Hand-over note: transfer cart for rail-car panels

I visited an integrator who is fitting out a rail-car workshop. They need a low, battery-driven transfer cart with a lifting deck. It must drive ahead, drive sideways and turn on the spot. Two carts carry one long body panel between them and must keep in step. An operator walks alongside, and other people work nearby.

**Load**
- 3 t on each cart, with its centre up to 250 mm off the cart's middle.
- The panel rests along two lines, 1.1 to 1.45 m apart across the cart depending on the panel type. Its painted underside must not be marked.
- Lowered, the panel sits no higher than 950 mm. It rises at least 500 mm, in 40 s or less.

**Site**
- The parking bay takes 2.4 m by 2.7 m over everything that sticks out.
- The hall crane sets the empty cart down: 3 t at most.
- The floor is old concrete, up to 20 mm out of flat under one wheel. It has 8 mm steps across the main route and 4 mm steps where the cart moves sideways.
- The hall is dry but dusty with grinding dirt. Controls must be closed to IP54.

**Duty**
- At least 18 m/min on the long straight run. Lining up in the bay may be slow.
- Four hours of running per charge. The site's chargers are 48 V.
- If a cart dies under load, staff must be able to lower the panel and tow the cart away without its battery.

**Rules**
- EN 1570-1 for the lift, including 120 mm of room for an arm or foot under the lowered deck.

**Business**
- About 40 carts a year. The integrator sets each one up for its site, so stations and signals on the ends and sides should be easy to reach and change.
- This is a middle-priced product. It has to be sturdy and repairable, and nobody will pay for show.

Processes and suppliers are open.

The designer's answer:

**What 3 t means at the wheels**

I allow 2.8 t for the cart, so a loaded cart weighs 5.8 t. That is 5,800 × 9.81 / 4 = 14.2 kN per wheel. With the load 250 mm off centre in the worst direction, one rear wheel carries about 19 kN. The lift raises the payload, the deck and half of its own linkage, about 36 kN.

**Going sideways: rollers or steering**

Four steered wheels would roll more easily over steps. They need four more motors and four slewing rings, and the cart must stop and swivel them before it can move sideways. Four Mecanum wheels need only their own drives. I choose them, 400 mm in diameter, each with eight polyurethane rollers at 45° rated 25 kN.

The price is a low rim. Lugs and screw heads come within about 8 mm of the floor, so sideways steps are limited to 5 mm.

**Keeping four wheels down**

A Mecanum cart loses its course when a wheel lifts, and a stiff frame on this floor would lift one. The front pair therefore sits in a beam that rocks ±0.95°, which is 920 × sin 0.95° = 15 mm at each wheel. A 20 mm hollow uses 10 mm of that.

The cart then stands on three points. The support triangle is 460 mm wide to either side at the cart's middle, while the loaded centre of mass moves only 250 × 3,000 / 5,800 = 129 mm.

The rocker turns on two trunnions in spherical plain bearings, because seats in two welded walls will not line up. The beam is open below so that the drives can go in. A 180 × 10 tube from cheek to cheek stiffens it against twist when its wheels drive against each other.

**A lift that lies across the cart**

Four screw columns would need some 500 mm of stroke plus nuts and bearings in about 615 mm of height. They would also have to be synchronised and guided against side load. One scissor stage guides itself.

Laid along the cart, its 1,690 mm arms would pass over the drives. The base would rise from 160 mm to above the rocker's top at 323 mm, and the lowered load to over 1,000 mm. Laid across, the arms fit a 900 mm well between two equipment bays.

- The pins are 790 mm from the centre pin, and the arms swing from 10° to 33.5°. The rise is 1,580 × (sin 33.5° − sin 10°) = 598 mm.
- Two cylinders use 202 mm of stroke. On average each pushes 36 × 598 / 202 / 2 = 53 kN, and about 60 kN at the bottom. A 90 mm bore needs 60,000 / 6,362 = 9.4 MPa. The relief valve opens at 11.5 MPa.
- At 5 l/min the stroke takes 31 s.
- At that pressure a cylinder pushes 73 kN, so I size the 40 mm fork pins for it. Bending is 36.5 kN × 30.5 mm = 1,110 N m, or about 180 MPa. The grease hole at mid-span can treble that to 540 MPa, still under the 650 MPa yield of hardened and tempered 42CrMo4.
- The arms are closed boxes of S355 cheeks, 200 × 70. Arms that pass each other keep 30 mm apart, for fingers.

**Where the panel lies**

Two stacks of painted ash, each 710 mm long, carry the panel at about 0.12 MPa, or 0.18 MPa on one stack with the load 250 mm to its side. Steel bearers would mark the paint. Each stack stands on an acetal carriage, which a Tr20×4 screw moves by 363 mm. The screw's hexagon is reached from beside the deck. One rail guides the carriage with 1.5 mm of play. The other groove is 8 mm wider than its rail, so weld errors cannot jam it.

**Drives that carry no weight in the gearbox**

A wheel bolted to a reducer's output would hang its load on the reducer's bearings. Instead, a shaft in two 30212 taper roller bearings carries the wheel, and the reducer only turns it.

- Torque: 4.8 N m × 100 × 0.85 = 408 N m rated. The drive limits the peak to 800 N m, and the reducer allows 900.
- Level running, at an assumed 3% resistance, asks 5,800 × 9.81 × 0.03 × 0.2 / 4 = 85 N m.
- An 8 mm step under the worst wheel asks 19 kN × 56 mm = 1,064 N m. That wheel gives 800 N m and the others push.
- Speed: 1,600 rpm / 100 gives 16 rpm, or 20 m/min.

**People around the cart**

A safety scanner stands at each end, above a contact edge. The cart runs 20 m/min only straight aft and straight forward. With the edge alone, forward would have to stay at 6 m/min, a third of what the long run asks. The rear scanner stops the cart. The front one slows it to 6 m/min, so that it can still drive up to the end of the bay, and from that speed the edge stops it. The slowing may take 1 s, or 0.33 m of a 3 m field. The sides have no sensor. Sideways and in turns it creeps at 2 m/min while the operator holds the stick. A separate monitor on the four encoders enforces both limits. A radio link and a laser range finder keep two carts in step.

The contact edges stand on 90 × 50 box sections, welded across the ends. Screwed to the ends themselves they would reach out 60 mm, and the scanners, at 111 mm, would meet a flat wall first. At 90 + 60 = 150 mm an edge can give all its 38 mm and still keep the wall 1 mm off the scanners. From 6 m/min it gives 14 mm by estimate; this stop and the rear scanner's from 20 m/min are to be measured under load.

**Forty a year: plate, saw and lathe**

This volume does not pay for casting patterns. The frame is laser- or plasma-cut S355 and S235, welded and painted. Shafts, pins and housings are turned. Plates meet square and carry their own threads.

Weld scatter is taken up where it arises: shim packs beside each arm eye, 0.2 mm of play at the drive seats, and arm bosses bored after welding. Motors, reducers, cylinders, pump, rollers, sensors and switchgear are bought.

**Power, cables and hoses**

Eight 6 V, 200 Ah blocks give 48 V and 9.6 kWh. Most of the switchgear stands in one closed box in the rear bay, with 22 glands and a sealed lid. Cables cross the walls through trimmed windows, follow the sides of the well and reach the rocker with free loops. Hoses run from one manifold to both cylinders.

For a dead cart, a hand pump in the right side lowers or raises the deck. An outside 24 V at a rear socket opens the brakes.

**Building and servicing it**

1. Weld the chassis from the well outward, then paint it.
2. Build the drives on the bench. Bolt two into the rocker, raise it into place and fit its trunnions. Bolt the other two to the rear walls, then press on the wheels.
3. Pin the scissor together, lower it into the well, and pin its feet and cylinders.
4. Fit pump, controls, batteries and covers.
5. Set on the deck, pin it, then fit carriages and blocks.

For service, two captive props hold the raised deck at about 1,165 mm. Each bay cover weighs about 41 kg and needs two people.

**Check against the brief**

- 3 t, 250 mm off centre: met at rest by the rollers, 19 of 25 kN. Toward an end, that load lies almost wholly on one side of the scissor; its arms and welds are still to be worked out for it. A sideways emergency stop is estimated at 24 kN, so it is to be tested.
- Support lines 1.1 to 1.45 m apart: met, 0.92 to 1.64 m.
- Unmarked paint: timber contact, to be tested.
- Lowered height and rise: met, 840 mm and 598 mm.
- Lifting time: met by calculation, 31 s.
- Size: met as drawn, about 2.10 × 2.50 m over wheels, key and end edges. To be checked again with contact edges along the sides.
- Mass: 2.8 of 3 t by estimate, without side edges and bellows; to be weighed with them.
- 18 m/min: met both ways by calculation, 20 m/min while the field ahead is free. Two carts under a panel make it together, facing the same way or tail to tail. They must not stand nose to nose: the range finders look aft, and neither cart would see the other.
- Floor 20 mm out of flat: met. Steps: enough torque for 8 mm ahead, and enough clearance for 4 mm sideways. The push that 4 mm asks sideways is to be worked out, then both tested.
- Four hours: holds if the mean draw stays under about 1.9 kW, using 80% of the charge. To be tested.
- 48 V charging: met.
- 120 mm under the deck: met narrowly over the bay covers, 122 mm under the ribs. Between the lift's own arms there is less, so there the need is missed. A bellows round the lift must keep hands and feet out, yet open for the service props; whether it folds flat enough to leave the 120 mm is to be worked out. Weld scatter can use up the 2 mm to spare over the covers, so the four rest feet must be set until 120 mm is measured there. The rest of EN 1570-1 is to be tested.
- IP54 controls: missed as drawn at the operator panel, the rest to be tested. The panel's box is open to the well at its four folded corners, where its flanges must be widened to meet and be welded, and the panel needs a seal. The bays themselves are not sealed, and the pump's start contactor stands in one. It is therefore a sealed one, IP67, with boots on its terminals. The stop buttons and lamps on the ends have sealed backs with M12 plugs, since plain contacts would lie open to the bays.
- Lowering and towing a dead cart: provided. Keeping two carts in step: to be tested.
- Stations easy to reach and change: met. The operator panel, the sensors and the plates with the stop buttons and lamps unscrew from outside. Behind the ends, those plates would cost the lifting of a 41 kg bay cover at each change. Their leads have 150 mm of slack, so that a plate can be drawn out and unplugged.
- Price: not costed.

The weakest spot is at the sides, and with people working nearby it is a miss. Nothing senses a person at the sides, so the operator must watch the leading side. Contact edges must run along both sides as well, across the wheels and low enough to meet a shoe before the rollers do. How low they can hang over a floor with 20 mm hollows, and how they come off for a wheel change, is to be worked out; the bay has 0.3 m to spare across the cart.

The model that follows has neither these side edges, nor the bellows, nor a sealed operator panel. Without all three I will not release it.

design.py (build123d, millimetres) builds the pieces and their assembly, and ends with product, the parts list, where each made piece names the folder of its shop programs. Its other words: bodies: what moves as one, the first standing still; joins: how the copies of a body hold; joints: a tree, each at 0 in the pose drawn; stops: copies that meet at the end of a range; loops: pins that close a linkage; couples: gears, screws, belts and cables; rolls: how it runs on the floor; cables: drawn only; order: each copy with the way it comes from, and how far; show: about six seconds of the product at work; along: threaded on before the wire is fixed; bends: pressed aside as the other moves; carries: the load of its use; yearly: how many are made in a year; spec: the ratings, loads, sizes and flows of such a product; drives: what moves each axis; tools: tool points with their payload. Part 1 of 5:

FILE: design.py
"""Battery transfer cart, 3 t, on four Mecanum wheels, with a hydraulic scissor lift across it.

x runs across the cart, y along its travel (the front is -y), z is up.
"""

import math
from functools import cache

from build123d import *


# ---------------------------------------------------------------- chassis
WIDTH, LENGTH, TOP, SKIRT, SKIN = 2050, 2200, 450, 65, 8
OUT_X, OUT_Y = WIDTH / 2, LENGTH / 2
IN_X, IN_Y = OUT_X - SKIN, OUT_Y - SKIN
WELL_Y, BULKHEAD_T = 450, 10
BAY_Y = WELL_Y + BULKHEAD_T
POCKET_X, POCKET_Z, POCKET_DEPTH, POCKET_T = (605, 885), 320, 45, 4
POCKET_Y = WELL_Y + POCKET_DEPTH + POCKET_T
SIDE_RAIL, SIDE_RAIL_WALL, COVER_T, ARCH_R = 50, 4, 4, 225
SIDE_HOLE, SIDE_HOLES = 8, [(side * 490, 230) for side in (-1, 1)]
COVER_EDGE, COVER_INNER_X = 30, 915
COVER_ROWS = (WELL_Y + COVER_EDGE, OUT_Y - COVER_EDGE)
CORNER_SCREWS = [(OUT_X - COVER_EDGE, y) for y in COVER_ROWS] + [(COVER_INNER_X, COVER_ROWS[0])]
TAB_HOLE = 20
COVER_SCREWS = [(s * x, y) for s in (-1, 1) for x, y in CORNER_SCREWS] + [(0, BAY_Y + TAB_HOLE), (0, IN_Y - TAB_HOLE)]
FLOOR_Z, FLOOR_T, PUMP_FLOOR_T = 80, 5, 8
HATCH, HATCH_T, HATCH_X, HATCH_LAP = (350, 170), 3, 425, 20  # the opening under each rear motor
HATCH_SCREWS = [(s * (HATCH[0] + HATCH_LAP) / 2, t * (HATCH[1] + HATCH_LAP) / 2) for s in (-1, 1) for t in (-1, 1)]
WALL_X, WALL_T = 785, 15  # the walls that carry the wheel drives
PARTITION_Y, OUTER_WALL_Y, CROSS_T, CROSS_TOP = 655, 913, 12, 440
CABLE_WINDOW, CABLE_WINDOW_AT, WALL_WINDOW = (150, 107, 20), (695, 368.5), (180, 600, 130, 250)
BULKHEAD_WINDOW_Z, TRIM_WALL, TRIM_LIP, GROMMET, WALL_LEAD = 226, 1.5, 7, (9.4, 20, 26), (1045, 365)
BEAM, BEAM_WALL, BEAM_X = (200, 80), 8, (-680, 580, 840)
BASE_Z = FLOOR_Z + BEAM[1]
LEDGE, LEDGE_T, LEDGE_LENGTH, LEDGE_Z, LEDGE_HOLE = 80, 6, 800, 312, (350, 66)

# ---------------------------------------------------------------- fittings on the ends and the sides
EYE_X, EYE_Z = 700, 388
EYE_BOSS, EYE_BOSS_X = (100, 30), (-40, WALL_X - EYE_X)  # flat bar behind the end plate, reaching to the wheel wall
BUTTON_X, STOP_Z, LAMP_Z, BUTTON_PLATE_T = 770, 285, 200, 6
BUTTON_HOLE = 22.3  # IEC 60947-5-1 mounting hole
BUTTON_ROOM, BUTTON_ROOM_R = (IN_Y - 80, LAMP_Z - 45, STOP_Z + 50), 20  # a wheel wall's cut-out for stop button and lamp: from y, and between two heights
BUTTON_POCKET, BUTTON_POCKET_T = 40, 5  # the pocket that shuts it off from the wheel
BUTTON_SCREWS = [(s * x, z + t * 21) for x, z in ((38, STOP_Z), (54, LAMP_Z)) for s in (-1, 1) for t in (-1, 1)]
MOUNT_X, MOUNT_PITCH, MOUNT_Z = 914, 112, (150, 258, 366)
CORNER_HOLES = [(s * MOUNT_PITCH / 2, z) for z in MOUNT_Z for s in (-1, 1)]
MOUNT_HOLES = [(side * MOUNT_X + x, z) for side in (-1, 1) for x, z in CORNER_HOLES]
PLATE, PLATE_T, PLATE_Z = (200, 125), 1.5, 340
PLATE_SCREWS = [(s * (PLATE[0] / 2 - 8), t * (PLATE[1] / 2 - 8)) for s in (-1, 1) for t in (-1, 1)]
BUMPER, BUMPER_Z, BUMPER_SCREWS, EDGE_LEAD_X, EDGE_LEAD_D = (60, 60), 99, range(-960, 961, 480), 560, 13
EDGE_CHAMBER = (44, 38, 15)  # width, stroke, and how far it begins from the box section
BUMPER_RAIL_H = 7  # the rail that is sold with the contact edge
BUMPER_BEAM, BUMPER_BEAM_WALL = (50, 90), 5  # the box section under it: the edge reaches 150 out and gives 38, the scanners reach 111
RAIL_SECTION = [(-12, 0), (12, 0), (12, 3), (20, 3), (20, BUMPER_RAIL_H), (-20, BUMPER_RAIL_H), (-20, 3), (-12, 3)]
PANEL, PANEL_T, PANEL_Z = (540, 245), 4, 252
PANEL_BOX_DEPTH, PANEL_BOX_T = 80, 3
PANEL_SCREWS = [(s * (PANEL[0] / 2 - 10), t * (PANEL[1] / 2 - 10)) for s in (-1, 1) for t in (-1, 1)]
SCREEN, SCREEN_AT, SCREEN_PROUD, SCREEN_FLANGE, SCREEN_FLAP = (170, 150), (-45, 0), 20, 5, 5
SCREEN_SCREWS = [(s * (SCREEN[0] / 2 - 6), t * (SCREEN[1] / 2 - 6)) for s in (-1, 1) for t in (-1, 1)]
PANEL_DEVICES = dict(lamp=(90, 62), stop=(205, 62), key=(70, 0), mode=(190, 0), start=(70, -62), lift=(190, -62))
BRACKET_W, BRACKET_T, BRACKET_EDGE = 140, 6, 15  # the plates on the corners, and their edge beyond the screws
HOOD, HOOD_T, HOOD_Z, HOOD_GAP = (120, 160, 92), 2, 465, 0.2  # the closed box over the left corner; the gap between its flanges
HOOD_SCREWS = [(s * (HOOD[0] / 2 - 15), t * (HOOD[1] / 2 - 15)) for s in (-1, 1) for t in (-1, 1)]
HOOD_SLOT, TRACKER, TRACKER_Z, TRACKER_EYE_Z = (96, 24), (60, 86, 80), 434, 492  # the sensor in it, which looks aft at the other cart
TRACKER_SCREWS = [(s * 20, TRACKER_Z + z) for s in (-1, 1) for z in (12, 74)]
SCANNER, SCANNER_Z, SCANNER_HEAD = (96, 140, 105), MOUNT_Z[0] - BRACKET_EDGE, 85  # low on the right rear and the left front corner, its window under its head
SCANNER_SCREWS = [(s * 32, SCANNER_Z + z) for s in (-1, 1) for z in (70, 120)]
SENSOR_TAP, SUNK_HEAD = 12, 11.2  # the M5 holes in their backs, and the head of ISO 10642 M5
CASE, CASE_T, CASE_AT = (180, 260, 58), 3, (430, 275)
CASE_SCREWS = [(s * (CASE[0] / 2 - 20), t * (CASE[1] / 2 - 20)) for s in (-1, 1) for t in (-1, 1)]
SERVICE, SERVICE_HOLE = (310, CASE[1], 38), (128, 22)  # the cover in the middle of the rear end, and its finger hole
SERVICE_SCREWS = [(s * (SERVICE[0] / 2 - 20), t * (SERVICE[1] / 2 - 20)) for s in (-1, 1) for t in (-1, 1)]
SERVICE_WINDOW, SERVICE_WINDOW_Z = (230, 60, 15), 195  # to the leads of the rear motors
ANTENNA, ANTENNA_AT = (48, 40), (-400, 400)
RANGER_PITCH = 116
SCANNER_LEAD, TRACKER_LEAD, RANGER_LEAD = (MOUNT_X, 230), (-MOUNT_X, 408), (CASE_AT[0], CASE_AT[1] - 75)  # M12x1.5 glands
SCANNER_LEAD_D, TRACKER_LEAD_D = 14, 26  # the ways through the two plates, for a plug and round a gland
ISOLATOR_AT, SOCKET_AT, INLET_D, INLET_PITCH = (620, 265), (620, 185), 44, 64
TOW_AT = (-610, ISOLATOR_AT[1])  # the inlet for an outside 24 V, which lifts the brakes of a dead cart
HAND_BOX, HAND_BOX_T, HAND_BOX_Z = (340, 130, 70), 4, 250  # the open recess for the hand pump, in the right side
HAND_PUMP_X, HAND_PUMP_FOOT, HAND_PORT = 80, 10, (20, 18)
HAND_PUMP_BOLTS = [(HAND_PUMP_X + s * 58, t * 33) for s in (-1, 1) for t in (-1, 1)]
HAND_PORTS = [(HAND_PUMP_X + s * 20, 0) for s in (-1, 1)]  # suction, pressure

# ---------------------------------------------------------------- wheel and drive, along the axle from the wheel's middle, outward
WHEEL_R, WHEEL_X, WHEEL_Y = 200, 920, 790
ROLLERS, ROLLER_R, ROLLER_END_R, ROLLER_LENGTH, ROLLER_ANGLE = 8, 43, 28, 204, 45
ROLLER_CIRCLE, AXLE_LENGTH, AXLE_D, AXLE_COLLAR = WHEEL_R - ROLLER_R, 210, 25, 32
AXLE_SCREW, AXLE_SEAT = (16, 25, 12, 18), (14, 36)  # ISO 7379: shoulder, its length, thread, its length; their depths in the axle
RIM_R, RIM_T, RIM_U, RIM_NOTCH = 185, 10, 94, (144, 75)
ROLLER_LUG_T, ROLLER_LUG_R, ROLLER_LUG_LENGTH, AXLE_HOLE = 12, 15, 52, 16.2
RIM_BOLT_R, RIM_BOLT_COUNT, HUB_PILOT, GUARD_R, GUARD_T = 105, 12, 160, RIM_R, 3
GUARD_WINDOW = (22, 169, 30)  # over each axle screw: diameter, radius, angle from its roller
GUARD_BEAD = (138, 32, 7)  # the raised ring: radius, width, height
WHEEL_FACE = RIM_U + RIM_T + GUARD_T
DRUM_D, DRUM_WALL = 180, 10
HUB_D, HUB_U, HUB_SEAT = 236, (0, 62, 70, 78), 50  # boss, drum pilot, flange, floor of the recess
BEARING = (60, 110, 23.75)  # ISO 355 taper roller bearing 30212
BEARING_ABUTMENT = (70, 98, 4)  # of the 30212: shaft collar, housing shoulder, room for the cage
BEARING_U, SEAL, SEAL_U, SEAL_STOP_D = (-140, -20), (60, 80, 10), -13, 72  # the housing is packed with grease
WALL_U = WALL_X - WHEEL_X
HOUSING_D, HOUSING_PILOT, HOUSING_NOSE, HOUSING_FLANGE, HOUSING_BOLT_R = 200, 150, 140, 20, 88
HOUSING_PLAY, SEAT_LEAD = 0.2, 1  # the pilot in its welded plate (H7/d9), and the seat's lead-in
REDUCER_U, REDUCER_LENGTH, REDUCER_BOLT_R, REDUCER_PILOT, RATIO = WALL_U - HOUSING_FLANGE, 180, 82.5, 10, 100
MOTOR_U, MOTOR_FLANGE, MOTOR_BOLT_R, MOTOR_PLUGS = REDUCER_U - REDUCER_LENGTH, 130, 72.5, (-70, -200)
SHAFT_U, SHAFT_END_D, SHAFT_FILLET, HUB_PRESS, NOSE_GAP = (-230, 77), 40, 1, 0.04, 2
HUB_KEY, DRIVE_KEY = (14, 9, 70, 5.5, 39), (12, 8, 80, 5, -186)  # DIN 6885 A: width, height, length, depth in the shaft, place

# ---------------------------------------------------------------- rocker under the front bay
ROCKER_HALF, ROCKER_T, ROCKER_TOP_T, ROCKER_ANGLE = 115, 12, 8, 0.95
# Cheeks and top are cut back, so that an end is welded only at its corners: 50 from the drive's seat, and 25 from its flange.
RELIEF_DEPTH, RELIEF_R, CHEEK_RELIEF, TOP_RELIEF = 30, 20, 142, 100
ROCKER_STOP_Z = WHEEL_R + (WALL_X + WALL_T) * math.sin(math.radians(ROCKER_ANGLE)) + (ROCKER_HALF + ROCKER_TOP_T) * math.cos(math.radians(ROCKER_ANGLE))
TRUNNION_FLANGE, TRUNNION_PILOT, TRUNNION_BOLT_R, TRUNNION_JOURNAL = (116, 14), 70, 47, 40
SPHERICAL = (50, 75, 35, 28, 66)  # ISO 12240-1 GE 50 ES: bore, outside, widths of the inner and the outer ring, sphere
ROCKER_BOSS, ROCKER_SEAT = (100, 40, 66), SPHERICAL[1] - 0.04  # outside, length, bore behind the bearing; its tight seat
ROCKER_TUBE_D, ROCKER_TUBE_WALL = 180, 10  # round the bosses, from cheek to cheek
BUFFER_X, BUFFER, BRIDGE = 560, (40, 38), (70, 10)  # the buffer is 40 high when free
BRIDGE_Z = WHEEL_R + ROCKER_HALF + ROCKER_TOP_T + BUFFER[1]

# ---------------------------------------------------------------- scissor
ANGLE = 20
ANGLE_LOW, ANGLE_HIGH = 10, 33.5  # the deck 673 and 1271 high; lowered, its rim stays 161 and its ribs 122 over the chassis (EN 1570-1: 120 for an arm or foot)
ARM, ARM_END, ARM_DEPTH, ARM_WIDTH, ARM_T, ARM_BEND = 790, 845, 200, 70, 8, 12
BEVEL_FROM, BEVEL_TO = 525, 43
OUTER_Y, GAP = 390, 3
ARM_GAP = 30  # EN 1570-1, for fingers between arms that pass each other
INNER_Y = OUTER_Y - ARM_WIDTH - ARM_GAP
SHIM_T, SHIM_D = 2.5, {40: 50, 50: 62}  # DIN 988 rings, packed from 0 to 5 thick to suit each weldment
SIDE_GAP = GAP + SHIM_T  # beside an arm's eye: the bush's flange, the shims and 0.5 of play
CENTRE_NOSE = ARM_GAP - SIDE_GAP
PIVOT_X, PIN_HEIGHT = -720, 69.5
PIVOT_Z = BASE_Z + PIN_HEIGHT
PIN_D, CENTRE_D, PIN_PLAY, PIN_PROUD, PIN_LENGTH, ROLLER_PIN_LENGTH, CENTRE_LENGTH = 40, 50, 0.1, 14, 135, 118, 138
FORK_PLAY = 0.2  # of a pin through two lugs, which are bored first and then welded on a mandrel
BOSS_D, CENTRE_BOSS_D, BOSS_SHOULDER = 80, 90, 3
PIVOT_BUSH, CENTRE_BUSH, BUSH_FLANGE, BUSH_PRESS = (PIN_D, 48, 32), (CENTRE_D, 60, 60), 2.5, 0.06  # bore, outside, length
KEEPER, KEEPER_T, KEEPER_BITE, KEEPER_PITCH, KEEPER_PLAY = (54, 24), 6, 5, 30, 0.5
# The centre and roller pins end flush with the arm's face; a set screw inside the arm bears on a flat, and locks each against turning and sliding.
SET_SCREW, SET_FLAT, SET_Z, SET_HOLE = (12, 25), (14, 2, 1), -ARM_WIDTH / 2, 16  # the flat's width, depth and root radius; the key's way through a flange
GREASE_D, GREASE_PAST, NIPPLE_TAP, NIPPLE_WELL = (9, 4), 4, 10, (26, 12)
LUG_T, LUG_R, LUG_BASE = 20, 45, 110
SADDLE_LEG, SADDLE_BACK, SADDLE_PLAY = (30, 64), 42, 1  # of a base lug: its legs beside the beam's webs, and its height over the beam
# each pin's grease comes out between its two bushes, or about the middle of its one
GREASE_Z = dict(pivot=-LUG_T - SIDE_GAP - ARM_WIDTH / 2, roller=-ARM_WIDTH - GAP - PIVOT_BUSH[2] / 2, centre=-ARM_WIDTH - SIDE_GAP - 25)
TIE_D, TIE_WALL, INNER_TIES, OUTER_TIES = 70, 6, (670, -720), ((-430, -45), (415, 27))
TUBE_D, TUBE_WALL, CRANK = 150, 10, (190, 125)
TRACK, TRACK_T, TRACK_X, TRACK_REACH, SWITCH_PITCH = (140, 60), 10, (525, 910), 66, 344  # each switch meets the roller's rim at an end of its travel
TRACK_WALL, SWITCH_TIP = 12, 15  # the channel as rolled; its flanges are milled to TRACK_T
TRACK_ROLLER, ROLLER_RECESS, TRACK_WINDOW = (2 * (PIN_HEIGHT - TRACK_T), 46), (60, 36), (168, 60)
CLIP_WASHER, CLIP, CLIP_GROOVE = (56, 2.5), (47, 1.75), (37.5, 1.85)  # DIN 471 for a 40 shaft
CLIP_Z = -ARM_WIDTH - GAP - ROLLER_RECESS[1] - 0.3 - CLIP_WASHER[1]
CYLINDER_X, CYLINDER_Y, BARREL_D, BORE_D, ROD_D, EYE_WIDTH = -640, 125, 105, 90, 50, 70
BARREL, PISTON_TOP, STROKE = (60, 505), 350, 205
POST, POST_TAP, REST_FOOT = (50, 195), (80, 90), (80, 135)  # square and height; M24 and its core hole; pad and length
PROP_AT, PROP_Y, PROP_R, PROP_TIP, PROP_FOOT = (770, BASE_Z + 20), 165, 18, (165, 32), (120, 145)  # the two service props
PROP_ANGLE, PROP_PIN, PROP_LUG, PROP_PLAY = 29, (16, 45), (150, 12), 1  # they hold the arms at this angle, the deck 1165 high

# ---------------------------------------------------------------- deck; heights are from its top
DECK, DECK_T, DECK_EDGE, EDGE_T = (2000, 2150), 8, 58, 8
DECK_X, DECK_Y = DECK[0] / 2 - EDGE_T, DECK[1] / 2 - EDGE_T
RECESS_X, RECESS_Y = (300, 940), 330
DECK_DEPTH, RIB_T, RIB_PLAY, END_RIB_Y, TRAY_T = 100, 10, 1, 700, 10
LONG_RIB_X = (RECESS_X[0] - RIB_T / 2, RECESS_X[1] + RIB_T / 2)
CROSS_RIB_Y, TRAY_Z = RECESS_Y + RIB_T / 2, TRAY_T - DECK_DEPTH
SLIDE_RAIL, SLIDE_RAIL_WALL, SLIDE_RAIL_Y = (40, 80), 4, 170
CARRIAGE, CARRIAGE_Z = (170, 640, 65), 10
GUIDE_PLAY, FREE_PLAY = 1.5, 8  # one rolled and painted rail guides a carriage; the other only carries it, wherever welding and warmth put it
GROOVES = [(-SLIDE_RAIL_Y, SLIDE_RAIL[0] + GUIDE_PLAY), (SLIDE_RAIL_Y, SLIDE_RAIL[0] + FREE_PLAY)]
SKID = (20, CARRIAGE_Z - CARRIAGE[2] - TRAY_Z)  # a bar under each end of a carriage, so that it cannot tip
SPINDLE_Z, SPINDLE_LEAD, SUPPORT_X, SUPPORT_T, SUPPORT_PITCH = -30, 4, (350, 918), 25, 70
SPINDLE_HEXAGON, RIB_HOLE, SOCKET_HOLE = (12, 952, 970), 20, 26  # flats, from, to: behind a hole in the deck's side edge, for a socket on a crank or driver
NUT_D, NUT_FLANGE, NUT_PITCH, NUT_SEAT, NUT_PILOT, SPINDLE_HOLE = 30, 10, 48, 32, (5, 25), 22
BLOCK, BLOCK_HEIGHTS, BLOCK_X, BLOCK_EDGE = (170, 710), (105, 52), (685, 635), 2
BLOCK_PIN, BLOCK_PIN_Y, BLOCK_PIN_SEAT, BLOCK_PIN_PRESS, BLOCK_HOLE, HANDLE_PILOT = (20, 100), 260, 30, 0.08, 20.5, (2.8, 36)
BLOCK_DOWEL = (20, 60)  # glued in the upper block, so that nothing stands out of the lower one
HANDLE_Z, HANDLE_SCREWS = (58, 26), [(s * 60, t * 10) for s in (-1, 1) for t in (-1, 1)]

# ---------------------------------------------------------------- supply and controls
BATTERY, BATTERY_X, BATTERY_Y = (260, 180, 250), (-463, -195, 195, 463), (BAY_Y + PARTITION_Y) / 2
POLE, CLAMP_X, CLAMP_BAR, CLAMP_WALL, CLAMP_ROD = (95, 58), 610, (40, 20), 3, 280
FRAME_SCREWS = [(0, BATTERY_Y + side * 35) for side in (-1, 1)]
BOX, BOX_T, GLAND_PLATE_T = (1120, 366, 120), 3, 6  # closed to IP54; its 1.2 m2 of steel shed the 154 W of full load at 24 K over the bay
MOUNTING_PLATE, MOUNTING_T = (1096, 350), 6
BOX_Y, BOX_Z, FOOT_T = 860, LEDGE_Z + BOX_T + MOUNTING_T, 5
LID, LID_T, LID_SPACER = (BOX[0] + 14, BOX[1] + 14, 16), 2, 115
LID_SEAL = (12, 6)  # width and free thickness; the spacers let the box's rim squeeze it by a third
LID_SCREWS = [(s * x, t * 165) for x in (160, 538) for s in (-1, 1) for t in (-1, 1)]
# the glands of the right and the left end, from the front: each one's cable and thread
GLAND_ROWS = {1: dict(plus=20, pump=20, minus=20, right_motor=20, left_motor=20, rear_right_motor=20, charge_plus=16, charge_minus=16, isolator_in=20, isolator_out=20),
              -1: dict(well=16, right_encoder=16, left_encoder=16, front=16, screen=16, stop=16, rear_right_encoder=16, rear_left_encoder=16, rear_left_motor=20, tow=16, rear=16, antenna=12)}
GLAND_PITCH, GLAND_Z = {1: 34, -1: 28}, 404
GLANDS = {name: (side, BOX_Y + GLAND_PITCH[side] * (k - (len(row) - 1) / 2), d) for side, row in GLAND_ROWS.items() for k, (name, d) in enumerate(row.items())}
GLAND_SIZES = {16: (9.2, 19, 24), 20: (14.2, 24, 27)}  # EN 62444, by thread: bore, flats, height
# each unit in the control box: its places (x, y) and the distance between its two screws, which lie along x or y
BOX_UNITS = dict(drive=([(60, y) for y in (731, 817, 903, 989)], (136, 0)), bus=([(235, BOX_Y)], (0, 320)), fuse=([(455, GLANDS["plus"][1])], (130, 0)),
                 charge=([(455, GLANDS["charge_plus"][1])], (130, 0)), contactor=([(440, 1002)], (104, 0)), precharge=([(320, 915)], (66, 0)), converter=([(440, 808)], (166, 0)),
                 rail=([(-250, 915)], (440, 0)))
BOARD, BOARD_T, BOARD_AT, BOARD_LIFT = (160, 100), 1.6, (-150, 790), 10
BOARD_HOLES = [(s * (BOARD[0] / 2 - 6), t * (BOARD[1] / 2 - 6)) for s in (-1, 0, 1) for t in (-1, 1)]
BOARD_PLUGS = dict(outputs=(-28, 42), inputs=(-28, -42), guards=(26, -42), can=(50, -42), radio=(50, 42))
PUMP_AT, PUMP_Z, PUMP_BOLTS = (-350, -1008), 90, [(s * 20, t * 68) for s in (-1, 1) for t in (-1, 1)]
MANIFOLD_AT, MANIFOLD_PITCH, HEIGHT_SENSOR_AT, HEIGHT_SENSOR_PITCH = (-470, 0), 130, (-LONG_RIB_X[0], 0), 104
HUBS_AT, HUB_PITCH = dict(front=(400, -1008), rear=(-640, 985), well=(100, 300)), 200  # field distributors
CLEAR = {4: 4.5, 5: 5.5, 6: 6.6, 8: 9, 10: 11, 12: 13.5, 16: 17.5, 24: 26}
CUT = Mode.SUBTRACT


# ================================================================ worked-out places
def turn(point, angle):
    c, s = math.cos(math.radians(angle)), math.sin(math.radians(angle))
    return point[0] * c - point[1] * s, point[0] * s + point[1] * c


def circle(radius, count, first=0):
    return [turn((radius, 0), first + k * 360 / count) for k in range(count)]


def about(centre, points):
    return [(centre[0] + x, centre[1] + y) for x, y in points]


def pair(centre, dx, dy=0):
    return about(centre, [(-dx / 2, -dy / 2), (dx / 2, dy / 2)])


def centre_pin(angle):
    return about((PIVOT_X, PIVOT_Z), [turn((ARM, 0), angle)])[0]


def on_inner(point, angle):
    """x, z of a point of the inner frame: along the arm toward the deck's pivot, and above it."""
    return about(centre_pin(angle), [turn((-point[0], point[1]), -angle)])[0]


def on_outer(point, angle):
    return about(centre_pin(angle), [turn(point, angle)])[0]


def cylinder_length(angle):
    return math.dist((CYLINDER_X, PIVOT_Z), on_inner(CRANK, angle))


def rest_height(x):
    """The underside of the upper half of an arm, with the deck down."""
    (centre_x, centre_z), slope = centre_pin(ANGLE_LOW), math.radians(ANGLE_LOW)
    return centre_z + abs(x - centre_x) * math.tan(slope) - ARM_DEPTH / 2 / math.cos(slope)


CENTRE_X, CENTRE_Z = centre_pin(ANGLE)
ROLLER_X, UPPER_Z = on_outer((ARM, 0), ANGLE)
DECK_Z = UPPER_Z + PIN_HEIGHT + DECK_DEPTH
CRANK_X, CRANK_Z = on_inner(CRANK, ANGLE)
CYLINDER_SLOPE = math.degrees(math.atan2(CRANK_Z - PIVOT_Z, CRANK_X - CYLINDER_X))
POST_X = (BEAM_X[0] + (BEAM[0] + POST[0]) / 2, BEAM_X[1] - (BEAM[0] + POST[0]) / 2)  # against the webs of two base beams
PROP_SEAT = about((-PROP_AT[0], -PROP_AT[1]), [on_inner((INNER_TIES[1], 0), PROP_ANGLE)])[0]  # the tie that a prop holds, from its hinge
PROP_SWING = math.degrees(math.atan2(PROP_SEAT[1], PROP_SEAT[0]))
RIM_BOLTS, HOUSING_BOLTS = circle(RIM_BOLT_R, RIM_BOLT_COUNT, 180 / RIM_BOLT_COUNT), circle(HOUSING_BOLT_R, 8, 22.5)
REDUCER_BOLTS, MOTOR_BOLTS, TRUNNION_BOLTS = circle(REDUCER_BOLT_R, 4), circle(MOTOR_BOLT_R, 4, 45), circle(TRUNNION_BOLT_R, 4, 45)
CABLE_WINDOWS, HATCHES = pair((0, CABLE_WINDOW_AT[1]), 2 * CABLE_WINDOW_AT[0]), pair((0, WHEEL_Y), 2 * HATCH_X)
BULKHEAD_WINDOWS = [(x, BULKHEAD_WINDOW_Z) for x, _ in CABLE_WINDOWS]
INLETS = [ISOLATOR_AT, SOCKET_AT, TOW_AT]
PANEL_LEADS = [SCREEN_AT, PANEL_DEVICES["stop"]]  # the screen's cable, and that of the hard-wired buttons and switches
BOX_BOLTS = [(s * LEDGE_HOLE[0], y) for s in (-1, 1) for y in (PARTITION_Y + CROSS_T + LEDGE_HOLE[1], IN_Y - LEDGE_HOLE[1])]
UNIT_SCREWS = {name: [p for at in places for p in pair(at, *pitch)] for name, (places, pitch) in BOX_UNITS.items()}
KEEPER_Y = PIN_D / 2 - KEEPER_BITE + KEEPER[1] / 2
KEEPER_SCREWS = pair((0, KEEPER_Y), KEEPER_PITCH)


# ================================================================ features
def span(x0, x1, y0, y1, r=0, mode=Mode.ADD):
    """A rectangle between its edges, in the open sketch."""
    with Locations(((x0 + x1) / 2, (y0 + y1) / 2)):
        if r:
            RectangleRounded(abs(x1 - x0), abs(y1 - y0), r, mode=mode)
        else:
            Rectangle(abs(x1 - x0), abs(y1 - y0), mode=mode)


def holes(points, d):
    """Round holes in the open sketch."""
    with Locations(*points):
        Circle(d / 2, mode=CUT)


def outline(points, mode=Mode.ADD):
    twice_area = sum(a[0] * b[1] - b[0] * a[1] for a, b in zip(points, points[1:] + points[:1]))
    return Polygon(*(points if twice_area > 0 else points[::-1]), align=None, mode=mode)


def block(x0, x1, y0, y1, z0, z1, mode=Mode.ADD):
    with Locations(((x0 + x1) / 2, (y0 + y1) / 2, (z0 + z1) / 2)):
        Box(abs(x1 - x0), abs(y1 - y0), abs(z1 - z0), mode=mode)


def rod(d, start, end, at=((0, 0),), axis="z", mode=Mode.ADD):
    """Cylinders along an axis; at gives the other two coordinates, in the order x, y, z."""
    k = "xyz".index(axis)
    with Locations(*[(*p[:k], (start + end) / 2, *p[k:]) for p in at]):
        Cylinder(d / 2, abs(end - start), rotation=((0, 90, 0), (90, 0, 0), (0, 0, 0))[k], mode=mode)


def bore(d, start, end, at=((0, 0),), axis="z"):
    rod(d, start, end, at, axis, CUT)


def drilled(d, mouth, end, at=((0, 0),), axis="z", angle=118):
    """Blind holes that end in the drill's point."""
    k, way, point = "xyz".index(axis), math.copysign(1, end - mouth), d / 2 / math.tan(math.radians(angle / 2))
    bore(d, mouth, end, at, axis)
    with Locations(*[Plane(origin=(*p[:k], end + way * point / 2, *p[k:]), z_dir=[way * (n == k) for n in range(3)]) for p in at]):
        Cone(d / 2, 0, point, mode=CUT)


def grease_way(mouth, outlet, side="x"):
    """From an M10x1 nipple along a pin's axis, and out through its side."""
    bore(10, mouth - NIPPLE_TAP, mouth)
    drilled(GREASE_D[0], mouth, outlet - GREASE_PAST, angle=140)
    bore(GREASE_D[1], 0, CENTRE_D, [(0, outlet)], side)


def prism(sketch, start, end, plane=Plane.XY, mode=Mode.ADD):
    extrude(plane.offset(start) * sketch, end - start, dir=plane.z_dir, mode=mode)


def hexagon(flats):
    return Face(Wire.make_polygon(circle(flats / math.sqrt(3), 6)))


def rounded(w, h, r):
    face = Face.make_rect(w, h)
    return face.fillet_2d(r, face.vertices())


def chamfered(profile):
    """The corners (radius, z) of a turned section; a third number chamfers that corner."""
    out = []
    for before, (r, z, *c), after in zip(profile[-1:] + profile[:-1], profile, profile[1:] + profile[:1]):
        out += [(r + c[0] * (p[0] - r) / (far := math.dist(p[:2], (r, z))), z + c[0] * (p[1] - z) / far) for p in (before, after)] if c else [(r, z)]
    return out


def turned(profile, mode=Mode.ADD):
    revolve(Face(Wire.make_polygon([(r, 0, z) for r, z in chamfered(profile)])), Axis.Z, mode=mode)


def strip(points, t, r):
    """The section of a bent strip, from the corners of its middle line; r is the inside radius."""
    corners = [Vector(p) for p in points]
    ways = [(b - a).normalized() for a, b in zip(corners, corners[1:])]
    left = [Vector(-w.Y, w.X) for w in ways]
    edges, ends = [], []
    for off in (t / 2, -t / 2):
        here = first = corners[0] + left[0] * off
        for corner, a, b, na, nb in zip(corners[1:], ways, ways[1:], left, left[1:]):
            bend = math.atan2(a.cross(b).Z, a.dot(b))
            hand, back = math.copysign(1, bend), (r + t / 2) * math.tan(abs(bend) / 2)
            centre, radius = corner - a * back + na * hand * (r + t / 2), r + t / 2 - hand * off
            arc = [centre - n * hand * radius for n in (na, (na + nb).normalized(), nb)]
            edges += [Edge.make_line(here, arc[0]), Edge.make_three_point_arc(*arc)]
            here = arc[2]
        edges.append(Edge.make_line(here, last := corners[-1] + left[-1] * off))
        ends.append((first, last))
    return Face(Wire(edges + [Edge.make_line(p, q) for p, q in zip(*ends)]))


def pan(w, h, t, left, right, front, back):
    """A folded pan, w by h outside, its underside on z = 0, with flanges of these heights (0: none) and relieved corners."""
    relief = 3 * t
    for plane, size, other, (a, b), (c, d) in ((Plane.XZ, w, h, (left, right), (back, front)), (Plane.YZ, h, w, (front, back), (left, right))):
        x = size / 2 - t / 2
        line = ([(-x, a), (-x, t / 2)] if a else [(-size / 2, t / 2)]) + ([(x, t / 2), (x, b)] if b else [(size / 2, t / 2)])
        prism(strip(line, t, t), -other / 2 + relief * bool(c), other / 2 - relief * bool(d), plane)


def box_section(w, h, wall, length):
    with BuildPart() as part:
        with BuildSketch():
            RectangleRounded(w, h, 2 * wall)
            RectangleRounded(w - 2 * wall, h - 2 * wall, wall, mode=CUT)
        extrude(amount=length / 2, both=True)
    return part.part


def tube(d, wall, length):
    with BuildPart() as part:
        with BuildSketch():
            Circle(d / 2)
            Circle(d / 2 - wall, mode=CUT)
        extrude(amount=length / 2, both=True)
    return part.part


# ================================================================ chassis
def side_outline():
    span(-IN_Y, IN_Y, SKIRT, TOP)
    for y in (-WHEEL_Y, WHEEL_Y):
        holes([(y, WHEEL_R)], 2 * ARCH_R)
        span(y - ARCH_R, y + ARCH_R, 0, WHEEL_R, mode=CUT)
    holes(SIDE_HOLES, SIDE_HOLE)


@cache
def make_side_plate_right():
    with BuildPart() as part:
        with BuildSketch():
            side_outline()
            with Locations((0, HAND_BOX_Z)):
                RectangleRounded(HAND_BOX[0] - 16, HAND_BOX[1] - 16, 8, mode=CUT)
        extrude(amount=SKIN)
    return part.part


@cache
def make_side_plate_left():
    with BuildPart() as part:
        with BuildSketch():
            side_outline()
            with Locations((0, PANEL_Z)):
                RectangleRounded(PANEL[0] - 56, PANEL[1] - 56, 8, mode=CUT)
            holes(about((0, PANEL_Z), PANEL_SCREWS), 6)
        extrude(amount=SKIN)
    return part.part


def end_outline():
    span(-OUT_X, OUT_X, SKIRT, TOP)
    for side in (-1, 1):
        with Locations((side * BUTTON_X, STOP_Z)):
            RectangleRounded(50, 54, 4, mode=CUT)
        holes([(side * BUTTON_X, LAMP_Z)], 57)
        holes(about((side * BUTTON_X, 0), BUTTON_SCREWS), 6)
        holes([(side * EYE_X, EYE_Z)], CLEAR[24])
    holes(MOUNT_HOLES, 8)


@cache
def make_end_plate_front():
    with BuildPart() as part:
        with BuildSketch():
            end_outline()
            holes(about((0, PLATE_Z), PLATE_SCREWS), 5)
            holes([(EDGE_LEAD_X, BUMPER_Z), (-SCANNER_LEAD[0], SCANNER_LEAD[1])], 12)
        extrude(amount=SKIN)
    return part.part


@cache
def make_end_plate_rear():
    with BuildPart() as part:
        with BuildSketch():
            end_outline()
            holes(about(CASE_AT, CASE_SCREWS) + about((0, CASE_AT[1]), SERVICE_SCREWS) + [p for at in INLETS for p in pair(at, INLET_PITCH)], 6)
            holes(pair(CASE_AT, RANGER_PITCH), 5)
            holes(INLETS, INLET_D + 1)
            holes([(-EDGE_LEAD_X, BUMPER_Z), RANGER_LEAD, SCANNER_LEAD, TRACKER_LEAD, ANTENNA_AT], 12)
            with Locations((0, SERVICE_WINDOW_Z)):
                RectangleRounded(*SERVICE_WINDOW, mode=CUT)
        extrude(amount=SKIN)
    return part.part


@cache
def make_bulkhead():
    with BuildPart() as part:
        with BuildSketch() as sketch:
            span(-IN_X, IN_X, SKIRT, TOP)
            for side in (-1, 1):
                span(side * POCKET_X[0], side * POCKET_X[1], POCKET_Z, TOP, mode=CUT)
            fillet(sketch.vertices().filter_by_position(Axis.Y, POCKET_Z, POCKET_Z), 8)
            with Locations(*BULKHEAD_WINDOWS):
                RectangleRounded(*CABLE_WINDOW, mode=CUT)  # for cables and hoses
        extrude(amount=BULKHEAD_T)
    return part.part


@cache
def make_bulkhead_pocket():
    w, h, depth = POCKET_X[1] - POCKET_X[0] + 2 * POCKET_T, TOP - POCKET_Z + POCKET_T, POCKET_Y - BAY_Y
    with BuildPart() as part:
        pan(w, h, POCKET_T, depth, depth, depth, 0)
    return part.part


@cache
def make_cross_wall():
    with BuildPart() as part:
        with BuildSketch():
            span(-WALL_X, WALL_X, SKIRT, CROSS_TOP)
            for side in (-1, 1):
                span(side * WALL_WINDOW[0], side * WALL_WINDOW[1], *WALL_WINDOW[2:], 50, CUT)
            with Locations(*CABLE_WINDOWS):
                RectangleRounded(*CABLE_WINDOW, mode=CUT)
            holes([(0, WHEEL_R)], TRUNNION_PILOT + 0.4)
            holes(about((0, WHEEL_R), TRUNNION_BOLTS), 10)
        extrude(amount=CROSS_T)
    return part.part


def wheel_wall_outline():
    span(BAY_Y, IN_Y, SKIRT, TOP)
    span(BAY_Y, POCKET_Y + 2, POCKET_Z - POCKET_T - 2, TOP, mode=CUT)
    span(BUTTON_ROOM[0], LENGTH, *BUTTON_ROOM[1:], BUTTON_ROOM_R, CUT)


def seat_edges(part):
    return part.edges().filter_by(GeomType.CIRCLE).group_by(SortBy.RADIUS)[-1]


@cache
def make_wheel_wall_rear(lead_in=True):
    with BuildPart() as part:
        with BuildSketch():
            wheel_wall_outline()
            holes([(WHEEL_Y, WHEEL_R)], HOUSING_PILOT)
            holes(about((WHEEL_Y, WHEEL_R), HOUSING_BOLTS), CLEAR[10])
            holes([WALL_LEAD], 12)  # M12x1.5 for the gland of a corner sensor's cable
        extrude(amount=WALL_T)
        if lead_in:
            chamfer(seat_edges(part), SEAT_LEAD)
    return part.part


@cache
def make_wheel_wall_front():
    with BuildPart() as part:
        with BuildSketch():
            wheel_wall_outline()
            span(PARTITION_Y + CROSS_T, OUTER_WALL_Y, 0, ROCKER_STOP_Z, 6, CUT)
            holes([WALL_LEAD], 12)  # for the front scanner's cable on the left; free for a site's own sensor on the right
        extrude(amount=WALL_T)
    return part.part


@cache
def make_button_pocket():
    t = BUTTON_POCKET_T
    y, low, high = (v + side * t / 2 for v, side in zip(BUTTON_ROOM, (-1, -1, 1)))
    with BuildPart() as part:
        prism(strip([(IN_Y, low), (y, low), (y, high), (IN_Y, high)], t, t), -BUTTON_POCKET / 2, BUTTON_POCKET / 2, Plane.YZ)
    return part.part


@cache
def make_button_pocket_back():
    t, (y, low, high) = BUTTON_POCKET_T, BUTTON_ROOM
    with BuildPart() as part:
        with BuildSketch() as sketch:
            span(y - t, IN_Y, low - t, high + t)
            fillet(sketch.vertices().group_by(Axis.X)[0], 2 * t)
        extrude(amount=t / 2, both=True)
    return part.part


@cache
def make_wheel_box_top():
    with BuildPart() as part:
        with BuildSketch():
            span(WALL_X + WALL_T, IN_X, BAY_Y, IN_Y)
            span(WALL_X, POCKET_X[1] + POCKET_T + 2, WELL_Y, POCKET_Y + 2, 4, CUT)
            holes(CORNER_SCREWS, 8)
        extrude(amount=SKIN)
    return part.part


@cache
def make_cover_tab():
    with BuildPart() as part:
        with BuildSketch() as sketch:
            span(-25, 25, 0, 40)
            fillet(sketch.vertices().group_by(Axis.Y)[-1], 10)
            holes([(0, TAB_HOLE)], 8)
        extrude(amount=SKIN)
    return part.part


@cache
def make_well_floor():
    with BuildPart() as part:
        with BuildSketch():
            span(-IN_X, IN_X, -WELL_Y, WELL_Y)
            holes(pair(MANIFOLD_AT, 0, MANIFOLD_PITCH) + pair(HEIGHT_SENSOR_AT, 0, HEIGHT_SENSOR_PITCH) + pair(HUBS_AT["well"], HUB_PITCH), 5)
            holes([(0, 0)], 30)  # drain
        extrude(amount=FLOOR_T)
    return part.part


@cache
def make_battery_floor():
    with BuildPart() as part:
        with BuildSketch():
            span(-WALL_X, WALL_X, BAY_Y, PARTITION_Y)
            holes(pair((0, BATTERY_Y), 2 * CLAMP_X), CLEAR[8])
            holes(FRAME_SCREWS, 5)
        extrude(amount=FLOOR_T)
    return part.part


@cache
def make_battery_frame():
    with BuildPart() as part:
        with BuildSketch():
            span(10 - CLAMP_X, CLAMP_X - 10, BAY_Y + 1, PARTITION_Y - 1, 4)
            span(-28, 28, BAY_Y - 10, BAY_Y + 43, 4, CUT)  # passes the cover tab
            holes(FRAME_SCREWS, CLEAR[5])
            with Locations(*[(x, BATTERY_Y) for x in BATTERY_X]):
                RectangleRounded(*BATTERY[:2], 4, mode=CUT)  # 2 round the battery's foot
        extrude(amount=FLOOR_T)
    return part.part


@cache
def make_pump_floor():
    with BuildPart() as part:
        with BuildSketch():
            span(-WALL_X, WALL_X, -IN_Y, -OUTER_WALL_Y - CROSS_T)
            holes(about(PUMP_AT, PUMP_BOLTS), 8)
            holes(pair(HUBS_AT["front"], HUB_PITCH), 5)
        extrude(amount=PUMP_FLOOR_T)
    return part.part


@cache
def make_rear_floor():
    with BuildPart() as part:
        with BuildSketch():
            span(-WALL_X, WALL_X, PARTITION_Y + CROSS_T, IN_Y)
            holes(pair(HUBS_AT["rear"], HUB_PITCH) + [p for at in HATCHES for p in about(at, HATCH_SCREWS)], 5)
            with Locations(*HATCHES):
                RectangleRounded(*HATCH, 15, mode=CUT)
        extrude(amount=FLOOR_T)
    return part.part


@cache
def make_motor_hatch():
    """Closed against the floor's dirt: the motor is a sealed one, and gives its heat to the reducer and the walls."""
    with BuildPart() as part:
        with BuildSketch():
            RectangleRounded(HATCH[0] + 2 * HATCH_LAP, HATCH[1] + 2 * HATCH_LAP, 10)
            holes(HATCH_SCREWS, CLEAR[5])
        extrude(amount=HATCH_T)
    return part.part


@cache
def make_side_rail():
    return box_section(SIDE_RAIL, SIDE_RAIL, SIDE_RAIL_WALL, 2 * WELL_Y)


@cache
def make_base_beam():
    return box_section(*BEAM, BEAM_WALL, 2 * WELL_Y)


@cache
def make_rest_post():
    with BuildPart() as part:
        block(-POST[0] / 2, POST[0] / 2, -POST[0] / 2, POST[0] / 2, 0, POST[1])
        drilled(21, POST[1], POST[1] - POST_TAP[1])
        bore(24, POST[1] - POST_TAP[0], POST[1])
    return part.part


@cache
def make_rest_foot():
    """A levelling foot, upside down: its pad swivels to the arm's slope and bears on both cheeks."""
    with BuildPart() as part:
        with Locations(Rot(0, -ANGLE_LOW, 0)):
            Cylinder(REST_FOOT[0] / 2, 5, align=(Align.CENTER, Align.CENTER, Align.MAX))
            with Locations((0, 0, -11)):
                Cone(16, REST_FOOT[0] / 2, 12)
        rod(24, -REST_FOOT[1], -12)
        prism(hexagon(27), -32, -22)
    return part.part


@cache
def make_buffer_bridge():
    with BuildPart() as part:
        with BuildSketch():
            Rectangle(BRIDGE[0], OUTER_WALL_Y - PARTITION_Y - CROSS_T)
        extrude(amount=BRIDGE[1])
    return part.part


@cache
def make_box_ledge():
    with BuildPart() as part:
        with BuildSketch():
            span(0, LEDGE, 0, LEDGE_T)
            span(0, LEDGE_T, 0, LEDGE)
        extrude(amount=LEDGE_LENGTH / 2, both=True)
        bore(6, 0, LEDGE_T, pair((LEDGE_HOLE[1], 0), 0, 2 * LEDGE_HOLE[0]), "y")
    return part.part


@cache
def make_eye_boss():
    with BuildPart() as part:
        block(*EYE_BOSS_X, -EYE_BOSS[0] / 2, EYE_BOSS[0] / 2, 0, EYE_BOSS[1])
        bore(24, 0, EYE_BOSS[1])
    return part.part


@cache
def make_panel_box():
    with BuildPart() as part:
        pan(PANEL[0] - 40, PANEL[1] - 40, PANEL_BOX_T, *[PANEL_BOX_DEPTH] * 4)
        bore(GROMMET[1], 0, PANEL_BOX_T, PANEL_LEADS)  # cable ways
    return part.part


@cache
def make_hand_pump_box():
    with BuildPart() as part:
        pan(*HAND_BOX[:2], HAND_BOX_T, *[HAND_BOX[2]] * 4)
        bore(CLEAR[8], 0, HAND_BOX_T, HAND_PUMP_BOLTS)
        bore(HAND_PORT[0] + 4, 0, HAND_BOX_T, HAND_PORTS)
    return part.part


@cache
def make_cover():
    with BuildPart() as part:
        with BuildSketch():
            span(-OUT_X, OUT_X, WELL_Y, OUT_Y, 3)
            for side in (-1, 1):
                span(side * POCKET_X[0], side * POCKET_X[1], 0, WELL_Y + POCKET_DEPTH, 6, CUT)
            holes(COVER_SCREWS, CLEAR[8])
        extrude(amount=COVER_T)
    return part.part

# ================================================================ fittings
@cache
def make_button_plate():
    with BuildPart() as part:
        with BuildSketch():
            span(-66, 66, LAMP_Z - 35, STOP_Z + 38, 6)
            holes([(0, STOP_Z), (0, LAMP_Z)], BUTTON_HOLE)
            holes(BUTTON_SCREWS, CLEAR[6])
        extrude(amount=BUTTON_PLATE_T)
    return part.part


@cache
def make_rating_plate():
    with BuildPart() as part:
        with BuildSketch():
            RectangleRounded(*PLATE, 4)
            holes(PLATE_SCREWS, CLEAR[5])
        extrude(amount=PLATE_T)
    return part.part


@cache
def make_bumper_beam():
    """Carries a contact edge out past the scanner, so that a flat wall meets the edge first."""
    half, wall = BUMPER_BEAM[1] / 2, BUMPER_BEAM_WALL
    with BuildPart() as part:
        with BuildSketch():
            RectangleRounded(*BUMPER_BEAM, 2 * wall)
            RectangleRounded(BUMPER_BEAM[0] - 2 * wall, BUMPER_BEAM[1] - 2 * wall, wall, mode=CUT)
        extrude(amount=OUT_X, both=True)
        bore(6, half - wall, half, [(0, x) for x in BUMPER_SCREWS], "y")
        bore(EDGE_LEAD_D, -half, half, [(0, EDGE_LEAD_X)], "y")
    return part.part


@cache
def make_bumper_rail():
    with BuildPart() as part:
        with BuildSketch():
            outline(RAIL_SECTION)
        extrude(amount=OUT_X, both=True)
        bore(CLEAR[6], 0, BUMPER_RAIL_H, [(0, x) for x in BUMPER_SCREWS], "y")
        bore(EDGE_LEAD_D, 0, BUMPER_RAIL_H, [(0, EDGE_LEAD_X)], "y")
    return part.part


@cache
def make_contact_edge():
    high, deep = BUMPER
    with BuildPart() as part:
        with BuildSketch() as sketch:
            span(-high / 2, high / 2, 0, deep)
            fillet(sketch.vertices().group_by(Axis.Y)[-1], 26)
            outline(RAIL_SECTION, CUT)
            span(-8, 8, 6, 12, mode=CUT)
        extrude(amount=OUT_X, both=True)
        prism(Pos(0, EDGE_CHAMBER[2] + EDGE_CHAMBER[1] / 2) * rounded(*EDGE_CHAMBER[:2], 18), 6 - OUT_X, OUT_X - 6, mode=CUT)  # switching chamber
    return part.part


@cache
def make_panel():
    with BuildPart() as part:
        with BuildSketch():
            RectangleRounded(*PANEL, 6)
            holes(PANEL_SCREWS, CLEAR[6])
            holes(PANEL_DEVICES.values(), BUTTON_HOLE)
            with Locations(SCREEN_AT):
                RectangleRounded(SCREEN[0] - 24, SCREEN[1] - 24, 2, mode=CUT)
            holes(about(SCREEN_AT, SCREEN_SCREWS), 4)
        extrude(amount=PANEL_T)
    return part.part


SCANNER_MOUNTS, HOOD_MOUNTS = CORNER_HOLES[:4], CORNER_HOLES[2:]


def sunk_from_behind(points):
    with Locations(*[Plane(origin=(*p, 0), z_dir=(0, 0, -1)) for p in points]):
        CounterSinkHole(CLEAR[5] / 2, SUNK_HEAD / 2, BRACKET_T, 90)


@cache
def make_scanner_plate(countersunk=True):
    with BuildPart() as part:
        with BuildSketch():
            span(-BRACKET_W / 2, BRACKET_W / 2, SCANNER_Z, SCANNER_Z + SCANNER[1], 4)
            holes(SCANNER_MOUNTS, CLEAR[8])
            holes(SCANNER_SCREWS, CLEAR[5])
            holes([(0, SCANNER_LEAD[1])], SCANNER_LEAD_D)
        extrude(amount=BRACKET_T)
        if countersunk:
            sunk_from_behind(SCANNER_SCREWS)
    return part.part


@cache
def make_hood_plate(countersunk=True):
    """Its foot is screwed to the end plate; its head is the hood's front wall."""
    with BuildPart() as part:
        with BuildSketch():
            span(-BRACKET_W / 2, BRACKET_W / 2, MOUNT_Z[1] - BRACKET_EDGE, HOOD_Z - HOOD[1] / 2, 4)
            with Locations((0, HOOD_Z)):
                Rectangle(*HOOD[:2])
            holes(HOOD_MOUNTS, CLEAR[8])
            holes(about((0, HOOD_Z), HOOD_SCREWS), 6)
            holes(TRACKER_SCREWS, CLEAR[5])
            holes([(0, TRACKER_LEAD[1])], TRACKER_LEAD_D)
        extrude(amount=BRACKET_T)
        if countersunk:
            sunk_from_behind(TRACKER_SCREWS)
    return part.part


@cache
def make_scanner_hood():
    (w, h, depth), t = HOOD, HOOD_T
    with BuildPart() as part:
        pan(w, h, t, *[depth] * 4)
        for side in (-1, 1):  # beyond their bends the flanges are widened, and close the corners
            block(-w / 2, w / 2, side * (h / 2 - t), side * h / 2, 2 * t, depth)
            block(side * (w / 2 - t), side * w / 2, t + HOOD_GAP - h / 2, h / 2 - t - HOOD_GAP, 2 * t, depth)
        with BuildSketch():
            with Locations((0, TRACKER_EYE_Z - HOOD_Z)):
                RectangleRounded(*HOOD_SLOT, 6)
            with Locations(*HOOD_SCREWS):
                Circle(CLEAR[6] / 2)
        extrude(amount=t, mode=CUT)
    return part.part


@cache
def make_sensor_case():
    with BuildPart() as part:
        pan(*CASE[:2], CASE_T, *[CASE[2]] * 4)
        with BuildSketch():
            RectangleRounded(100, 54, 6)
            with Locations(*CASE_SCREWS):
                Circle(CLEAR[6] / 2)
        extrude(amount=CASE_T, mode=CUT)
    return part.part


@cache
def make_service_cover():
    with BuildPart() as part:
        pan(*SERVICE[:2], CASE_T, *[SERVICE[2]] * 4)
        bore(CLEAR[6], 0, CASE_T, SERVICE_SCREWS)
        bore(SERVICE_HOLE[1], 0, CASE_T, [(SERVICE_HOLE[0], 0)])
    return part.part


# ================================================================ wheel
LUG_FOOT = RIM_U / math.cos(math.radians(ROLLER_ANGLE)) - AXLE_LENGTH / 2 - ROLLER_LUG_T  # from a roller's axis to the edge that stands on the rim


@cache
def make_rim():
    """Notched for the axle screws and their key; turned over, it serves the wheels of the other hand."""
    with BuildSketch() as notch:
        span(RIM_NOTCH[0], RIM_R + 20, RIM_NOTCH[1], RIM_R, 8)
    with BuildPart() as part:
        with BuildSketch():
            Circle(RIM_R)
            holes([(0, 0)], HUB_PILOT + 0.5)
            holes(RIM_BOLTS, CLEAR[10])
            with PolarLocations(0, ROLLERS):
                add(notch.sketch, mode=CUT)
        extrude(amount=RIM_T / 2, both=True)
    return part.part


@cache
def make_roller_lug():
    """Stands on the rim, square to the roller's axle; its slant leaves a V for the weld on either side."""
    heel, toe = (-ROLLER_LUG_LENGTH, 8 - LUG_FOOT), (ROLLER_LUG_R - 3, -LUG_FOOT)
    with BuildPart() as part:
        with BuildSketch():
            Circle(ROLLER_LUG_R)
            outline([(-ROLLER_LUG_LENGTH, -LUG_FOOT), toe, tangents(toe, 0, (0, 0), ROLLER_LUG_R)[2], tangents(heel, 0, (0, 0), ROLLER_LUG_R)[1], heel])
            holes([(0, 0)], AXLE_HOLE)
        extrude(amount=ROLLER_LUG_T / 2, both=True)
    return part.part


GUARD_PROFILE = [(HUB_PILOT / 2 + 0.25, 0), (GUARD_BEAD[0] - GUARD_BEAD[1] / 2, 0), (GUARD_BEAD[0], GUARD_BEAD[2]), (GUARD_BEAD[0] + GUARD_BEAD[1] / 2, 0), (GUARD_R, 0)]


@cache
def make_wheel_guard():
    """Turned on by one bolt, it serves the wheels of the other hand."""
    with BuildPart() as part:
        with BuildSketch(Plane.XZ):
            add(strip(GUARD_PROFILE, GUARD_T, 3 * GUARD_T))
        revolve(axis=Axis.Z)
        bore(CLEAR[10], -GUARD_T, GUARD_T, RIM_BOLTS)
        bore(GUARD_WINDOW[0], -GUARD_T, GUARD_T, circle(GUARD_WINDOW[1], ROLLERS, GUARD_WINDOW[2]))
    return part.part


@cache
def make_wheel_drum():
    return tube(DRUM_D, DRUM_WALL, RIM_U + HUB_U[2])


HUB_PROFILE = [(HUB_SEAT / 2, HUB_U[0], 1.5), (45, HUB_U[0], 1), (45, HUB_U[1]), (DRUM_D / 2 - DRUM_WALL - 0.25, HUB_U[1], 1), (DRUM_D / 2 - DRUM_WALL - 0.25, HUB_U[2]),
               (HUB_D / 2, HUB_U[2], 1), (HUB_D / 2, RIM_U, 1), (HUB_PILOT / 2, RIM_U), (HUB_PILOT / 2, WHEEL_FACE, 1), (73, WHEEL_FACE, 1), (73, HUB_U[3]), (HUB_SEAT / 2, HUB_U[3], 1)]
HUB_KEYWAY = HUB_SEAT / 2 + 3.8  # DIN 6885


@cache
def make_wheel_hub():
    with BuildPart() as part:
        turned(HUB_PROFILE)
        block(0, HUB_KEYWAY, -HUB_KEY[0] / 2, HUB_KEY[0] / 2, HUB_U[0], HUB_U[3], CUT)
        bore(10, HUB_U[2], RIM_U, RIM_BOLTS)
    return part.part


@cache
def make_roller():
    half, inside = ROLLER_LENGTH / 2, AXLE_D / 2 + 0.05
    with BuildPart() as part:
        with BuildSketch(Plane.XZ):
            with BuildLine():
                Polyline((ROLLER_END_R, -half), (inside, -half), (inside, half), (ROLLER_END_R, half))
                ThreePointArc((ROLLER_END_R, half), (ROLLER_R, 0), (ROLLER_END_R, -half))
            make_face()
        revolve(axis=Axis.Z)
    return part.part


@cache
def make_roller_axle():
    """Counterbored, so that the ground shoulder of each screw carries the load and its thread only clamps."""
    end, collar, shoulder_r, thread_r = AXLE_LENGTH / 2, ROLLER_LENGTH / 2 + 0.2, AXLE_SCREW[0] / 2, AXLE_SCREW[2] / 2
    seat, floor = (end - depth for depth in AXLE_SEAT)
    half = [(0, floor), (thread_r, floor), (thread_r, seat), (shoulder_r, seat), (shoulder_r, end), (AXLE_COLLAR / 2, end, 0.5), (AXLE_COLLAR / 2, collar), (AXLE_D / 2, collar)]
    with BuildPart() as part:
        turned(half + [(r, -z, *c) for r, z, *c in half[::-1]])
    return part.part


WASHER_PROFILE = [(CLEAR[16] / 2, 0), (35, 0, 0.5), (35, 8, 1.5), (CLEAR[16] / 2, 8)]


@cache
def make_hub_washer():
    with BuildPart() as part:
        turned(WASHER_PROFILE)
    return part.part


# ================================================================ wheel drive
HOUSING_PROFILE = [(BEARING[1] / 2, REDUCER_U, 1), (HOUSING_D / 2, REDUCER_U, 1), (HOUSING_D / 2, WALL_U, 1), ((HOUSING_PILOT - HOUSING_PLAY) / 2, WALL_U),
                   ((HOUSING_PILOT - HOUSING_PLAY) / 2, WALL_U + WALL_T, 1), (HOUSING_NOSE / 2, WALL_U + WALL_T), (HOUSING_NOSE / 2, SEAL_U + SEAL[2], 2),
                   (SEAL[1] / 2, SEAL_U + SEAL[2], 1), (SEAL[1] / 2, SEAL_U), (SEAL_STOP_D / 2, SEAL_U), (SEAL_STOP_D / 2, BEARING_U[1] + BEARING_ABUTMENT[2]),
                   (BEARING_ABUTMENT[1] / 2, BEARING_U[1] + BEARING_ABUTMENT[2]), (BEARING_ABUTMENT[1] / 2, BEARING_U[1]), (BEARING[1] / 2, BEARING_U[1])]


@cache
def make_bearing_housing():
    with BuildPart() as part:
        turned(HOUSING_PROFILE)
        bore(10, REDUCER_U, WALL_U, HOUSING_BOLTS + REDUCER_BOLTS)
    return part.part


SEAT_R, HUB_SEAT_R, END_R = BEARING[0] / 2 + 0.011, (HUB_SEAT + HUB_PRESS) / 2, SHAFT_END_D / 2 - 0.005  # m5 under the bearings, r6 in the hub, h6 in the reducer
SHAFT_PROFILE = [(0, SHAFT_U[0]), (END_R, SHAFT_U[0], 1), (END_R, BEARING_U[0]), (SEAT_R, BEARING_U[0], 1), (SEAT_R, BEARING_U[0] + BEARING[2]),
                 (BEARING_ABUTMENT[0] / 2, BEARING_U[0] + BEARING[2], 0.5), (BEARING_ABUTMENT[0] / 2, BEARING_U[1] - BEARING[2], 0.5), (SEAT_R, BEARING_U[1] - BEARING[2]), (SEAT_R, HUB_U[0], 1),
                 (HUB_SEAT_R, HUB_U[0]), (HUB_SEAT_R, SHAFT_U[1], 1), (0, SHAFT_U[1])]
SHAFT_TAP = (36, 42)


def key_shape(key, d):
    width, height, length, depth, u = key
    with BuildSketch(Plane.YZ.offset(d / 2 - depth)) as sketch:
        with Locations((0, u)):
            SlotOverall(length, width, rotation=90)
    return sketch.sketch
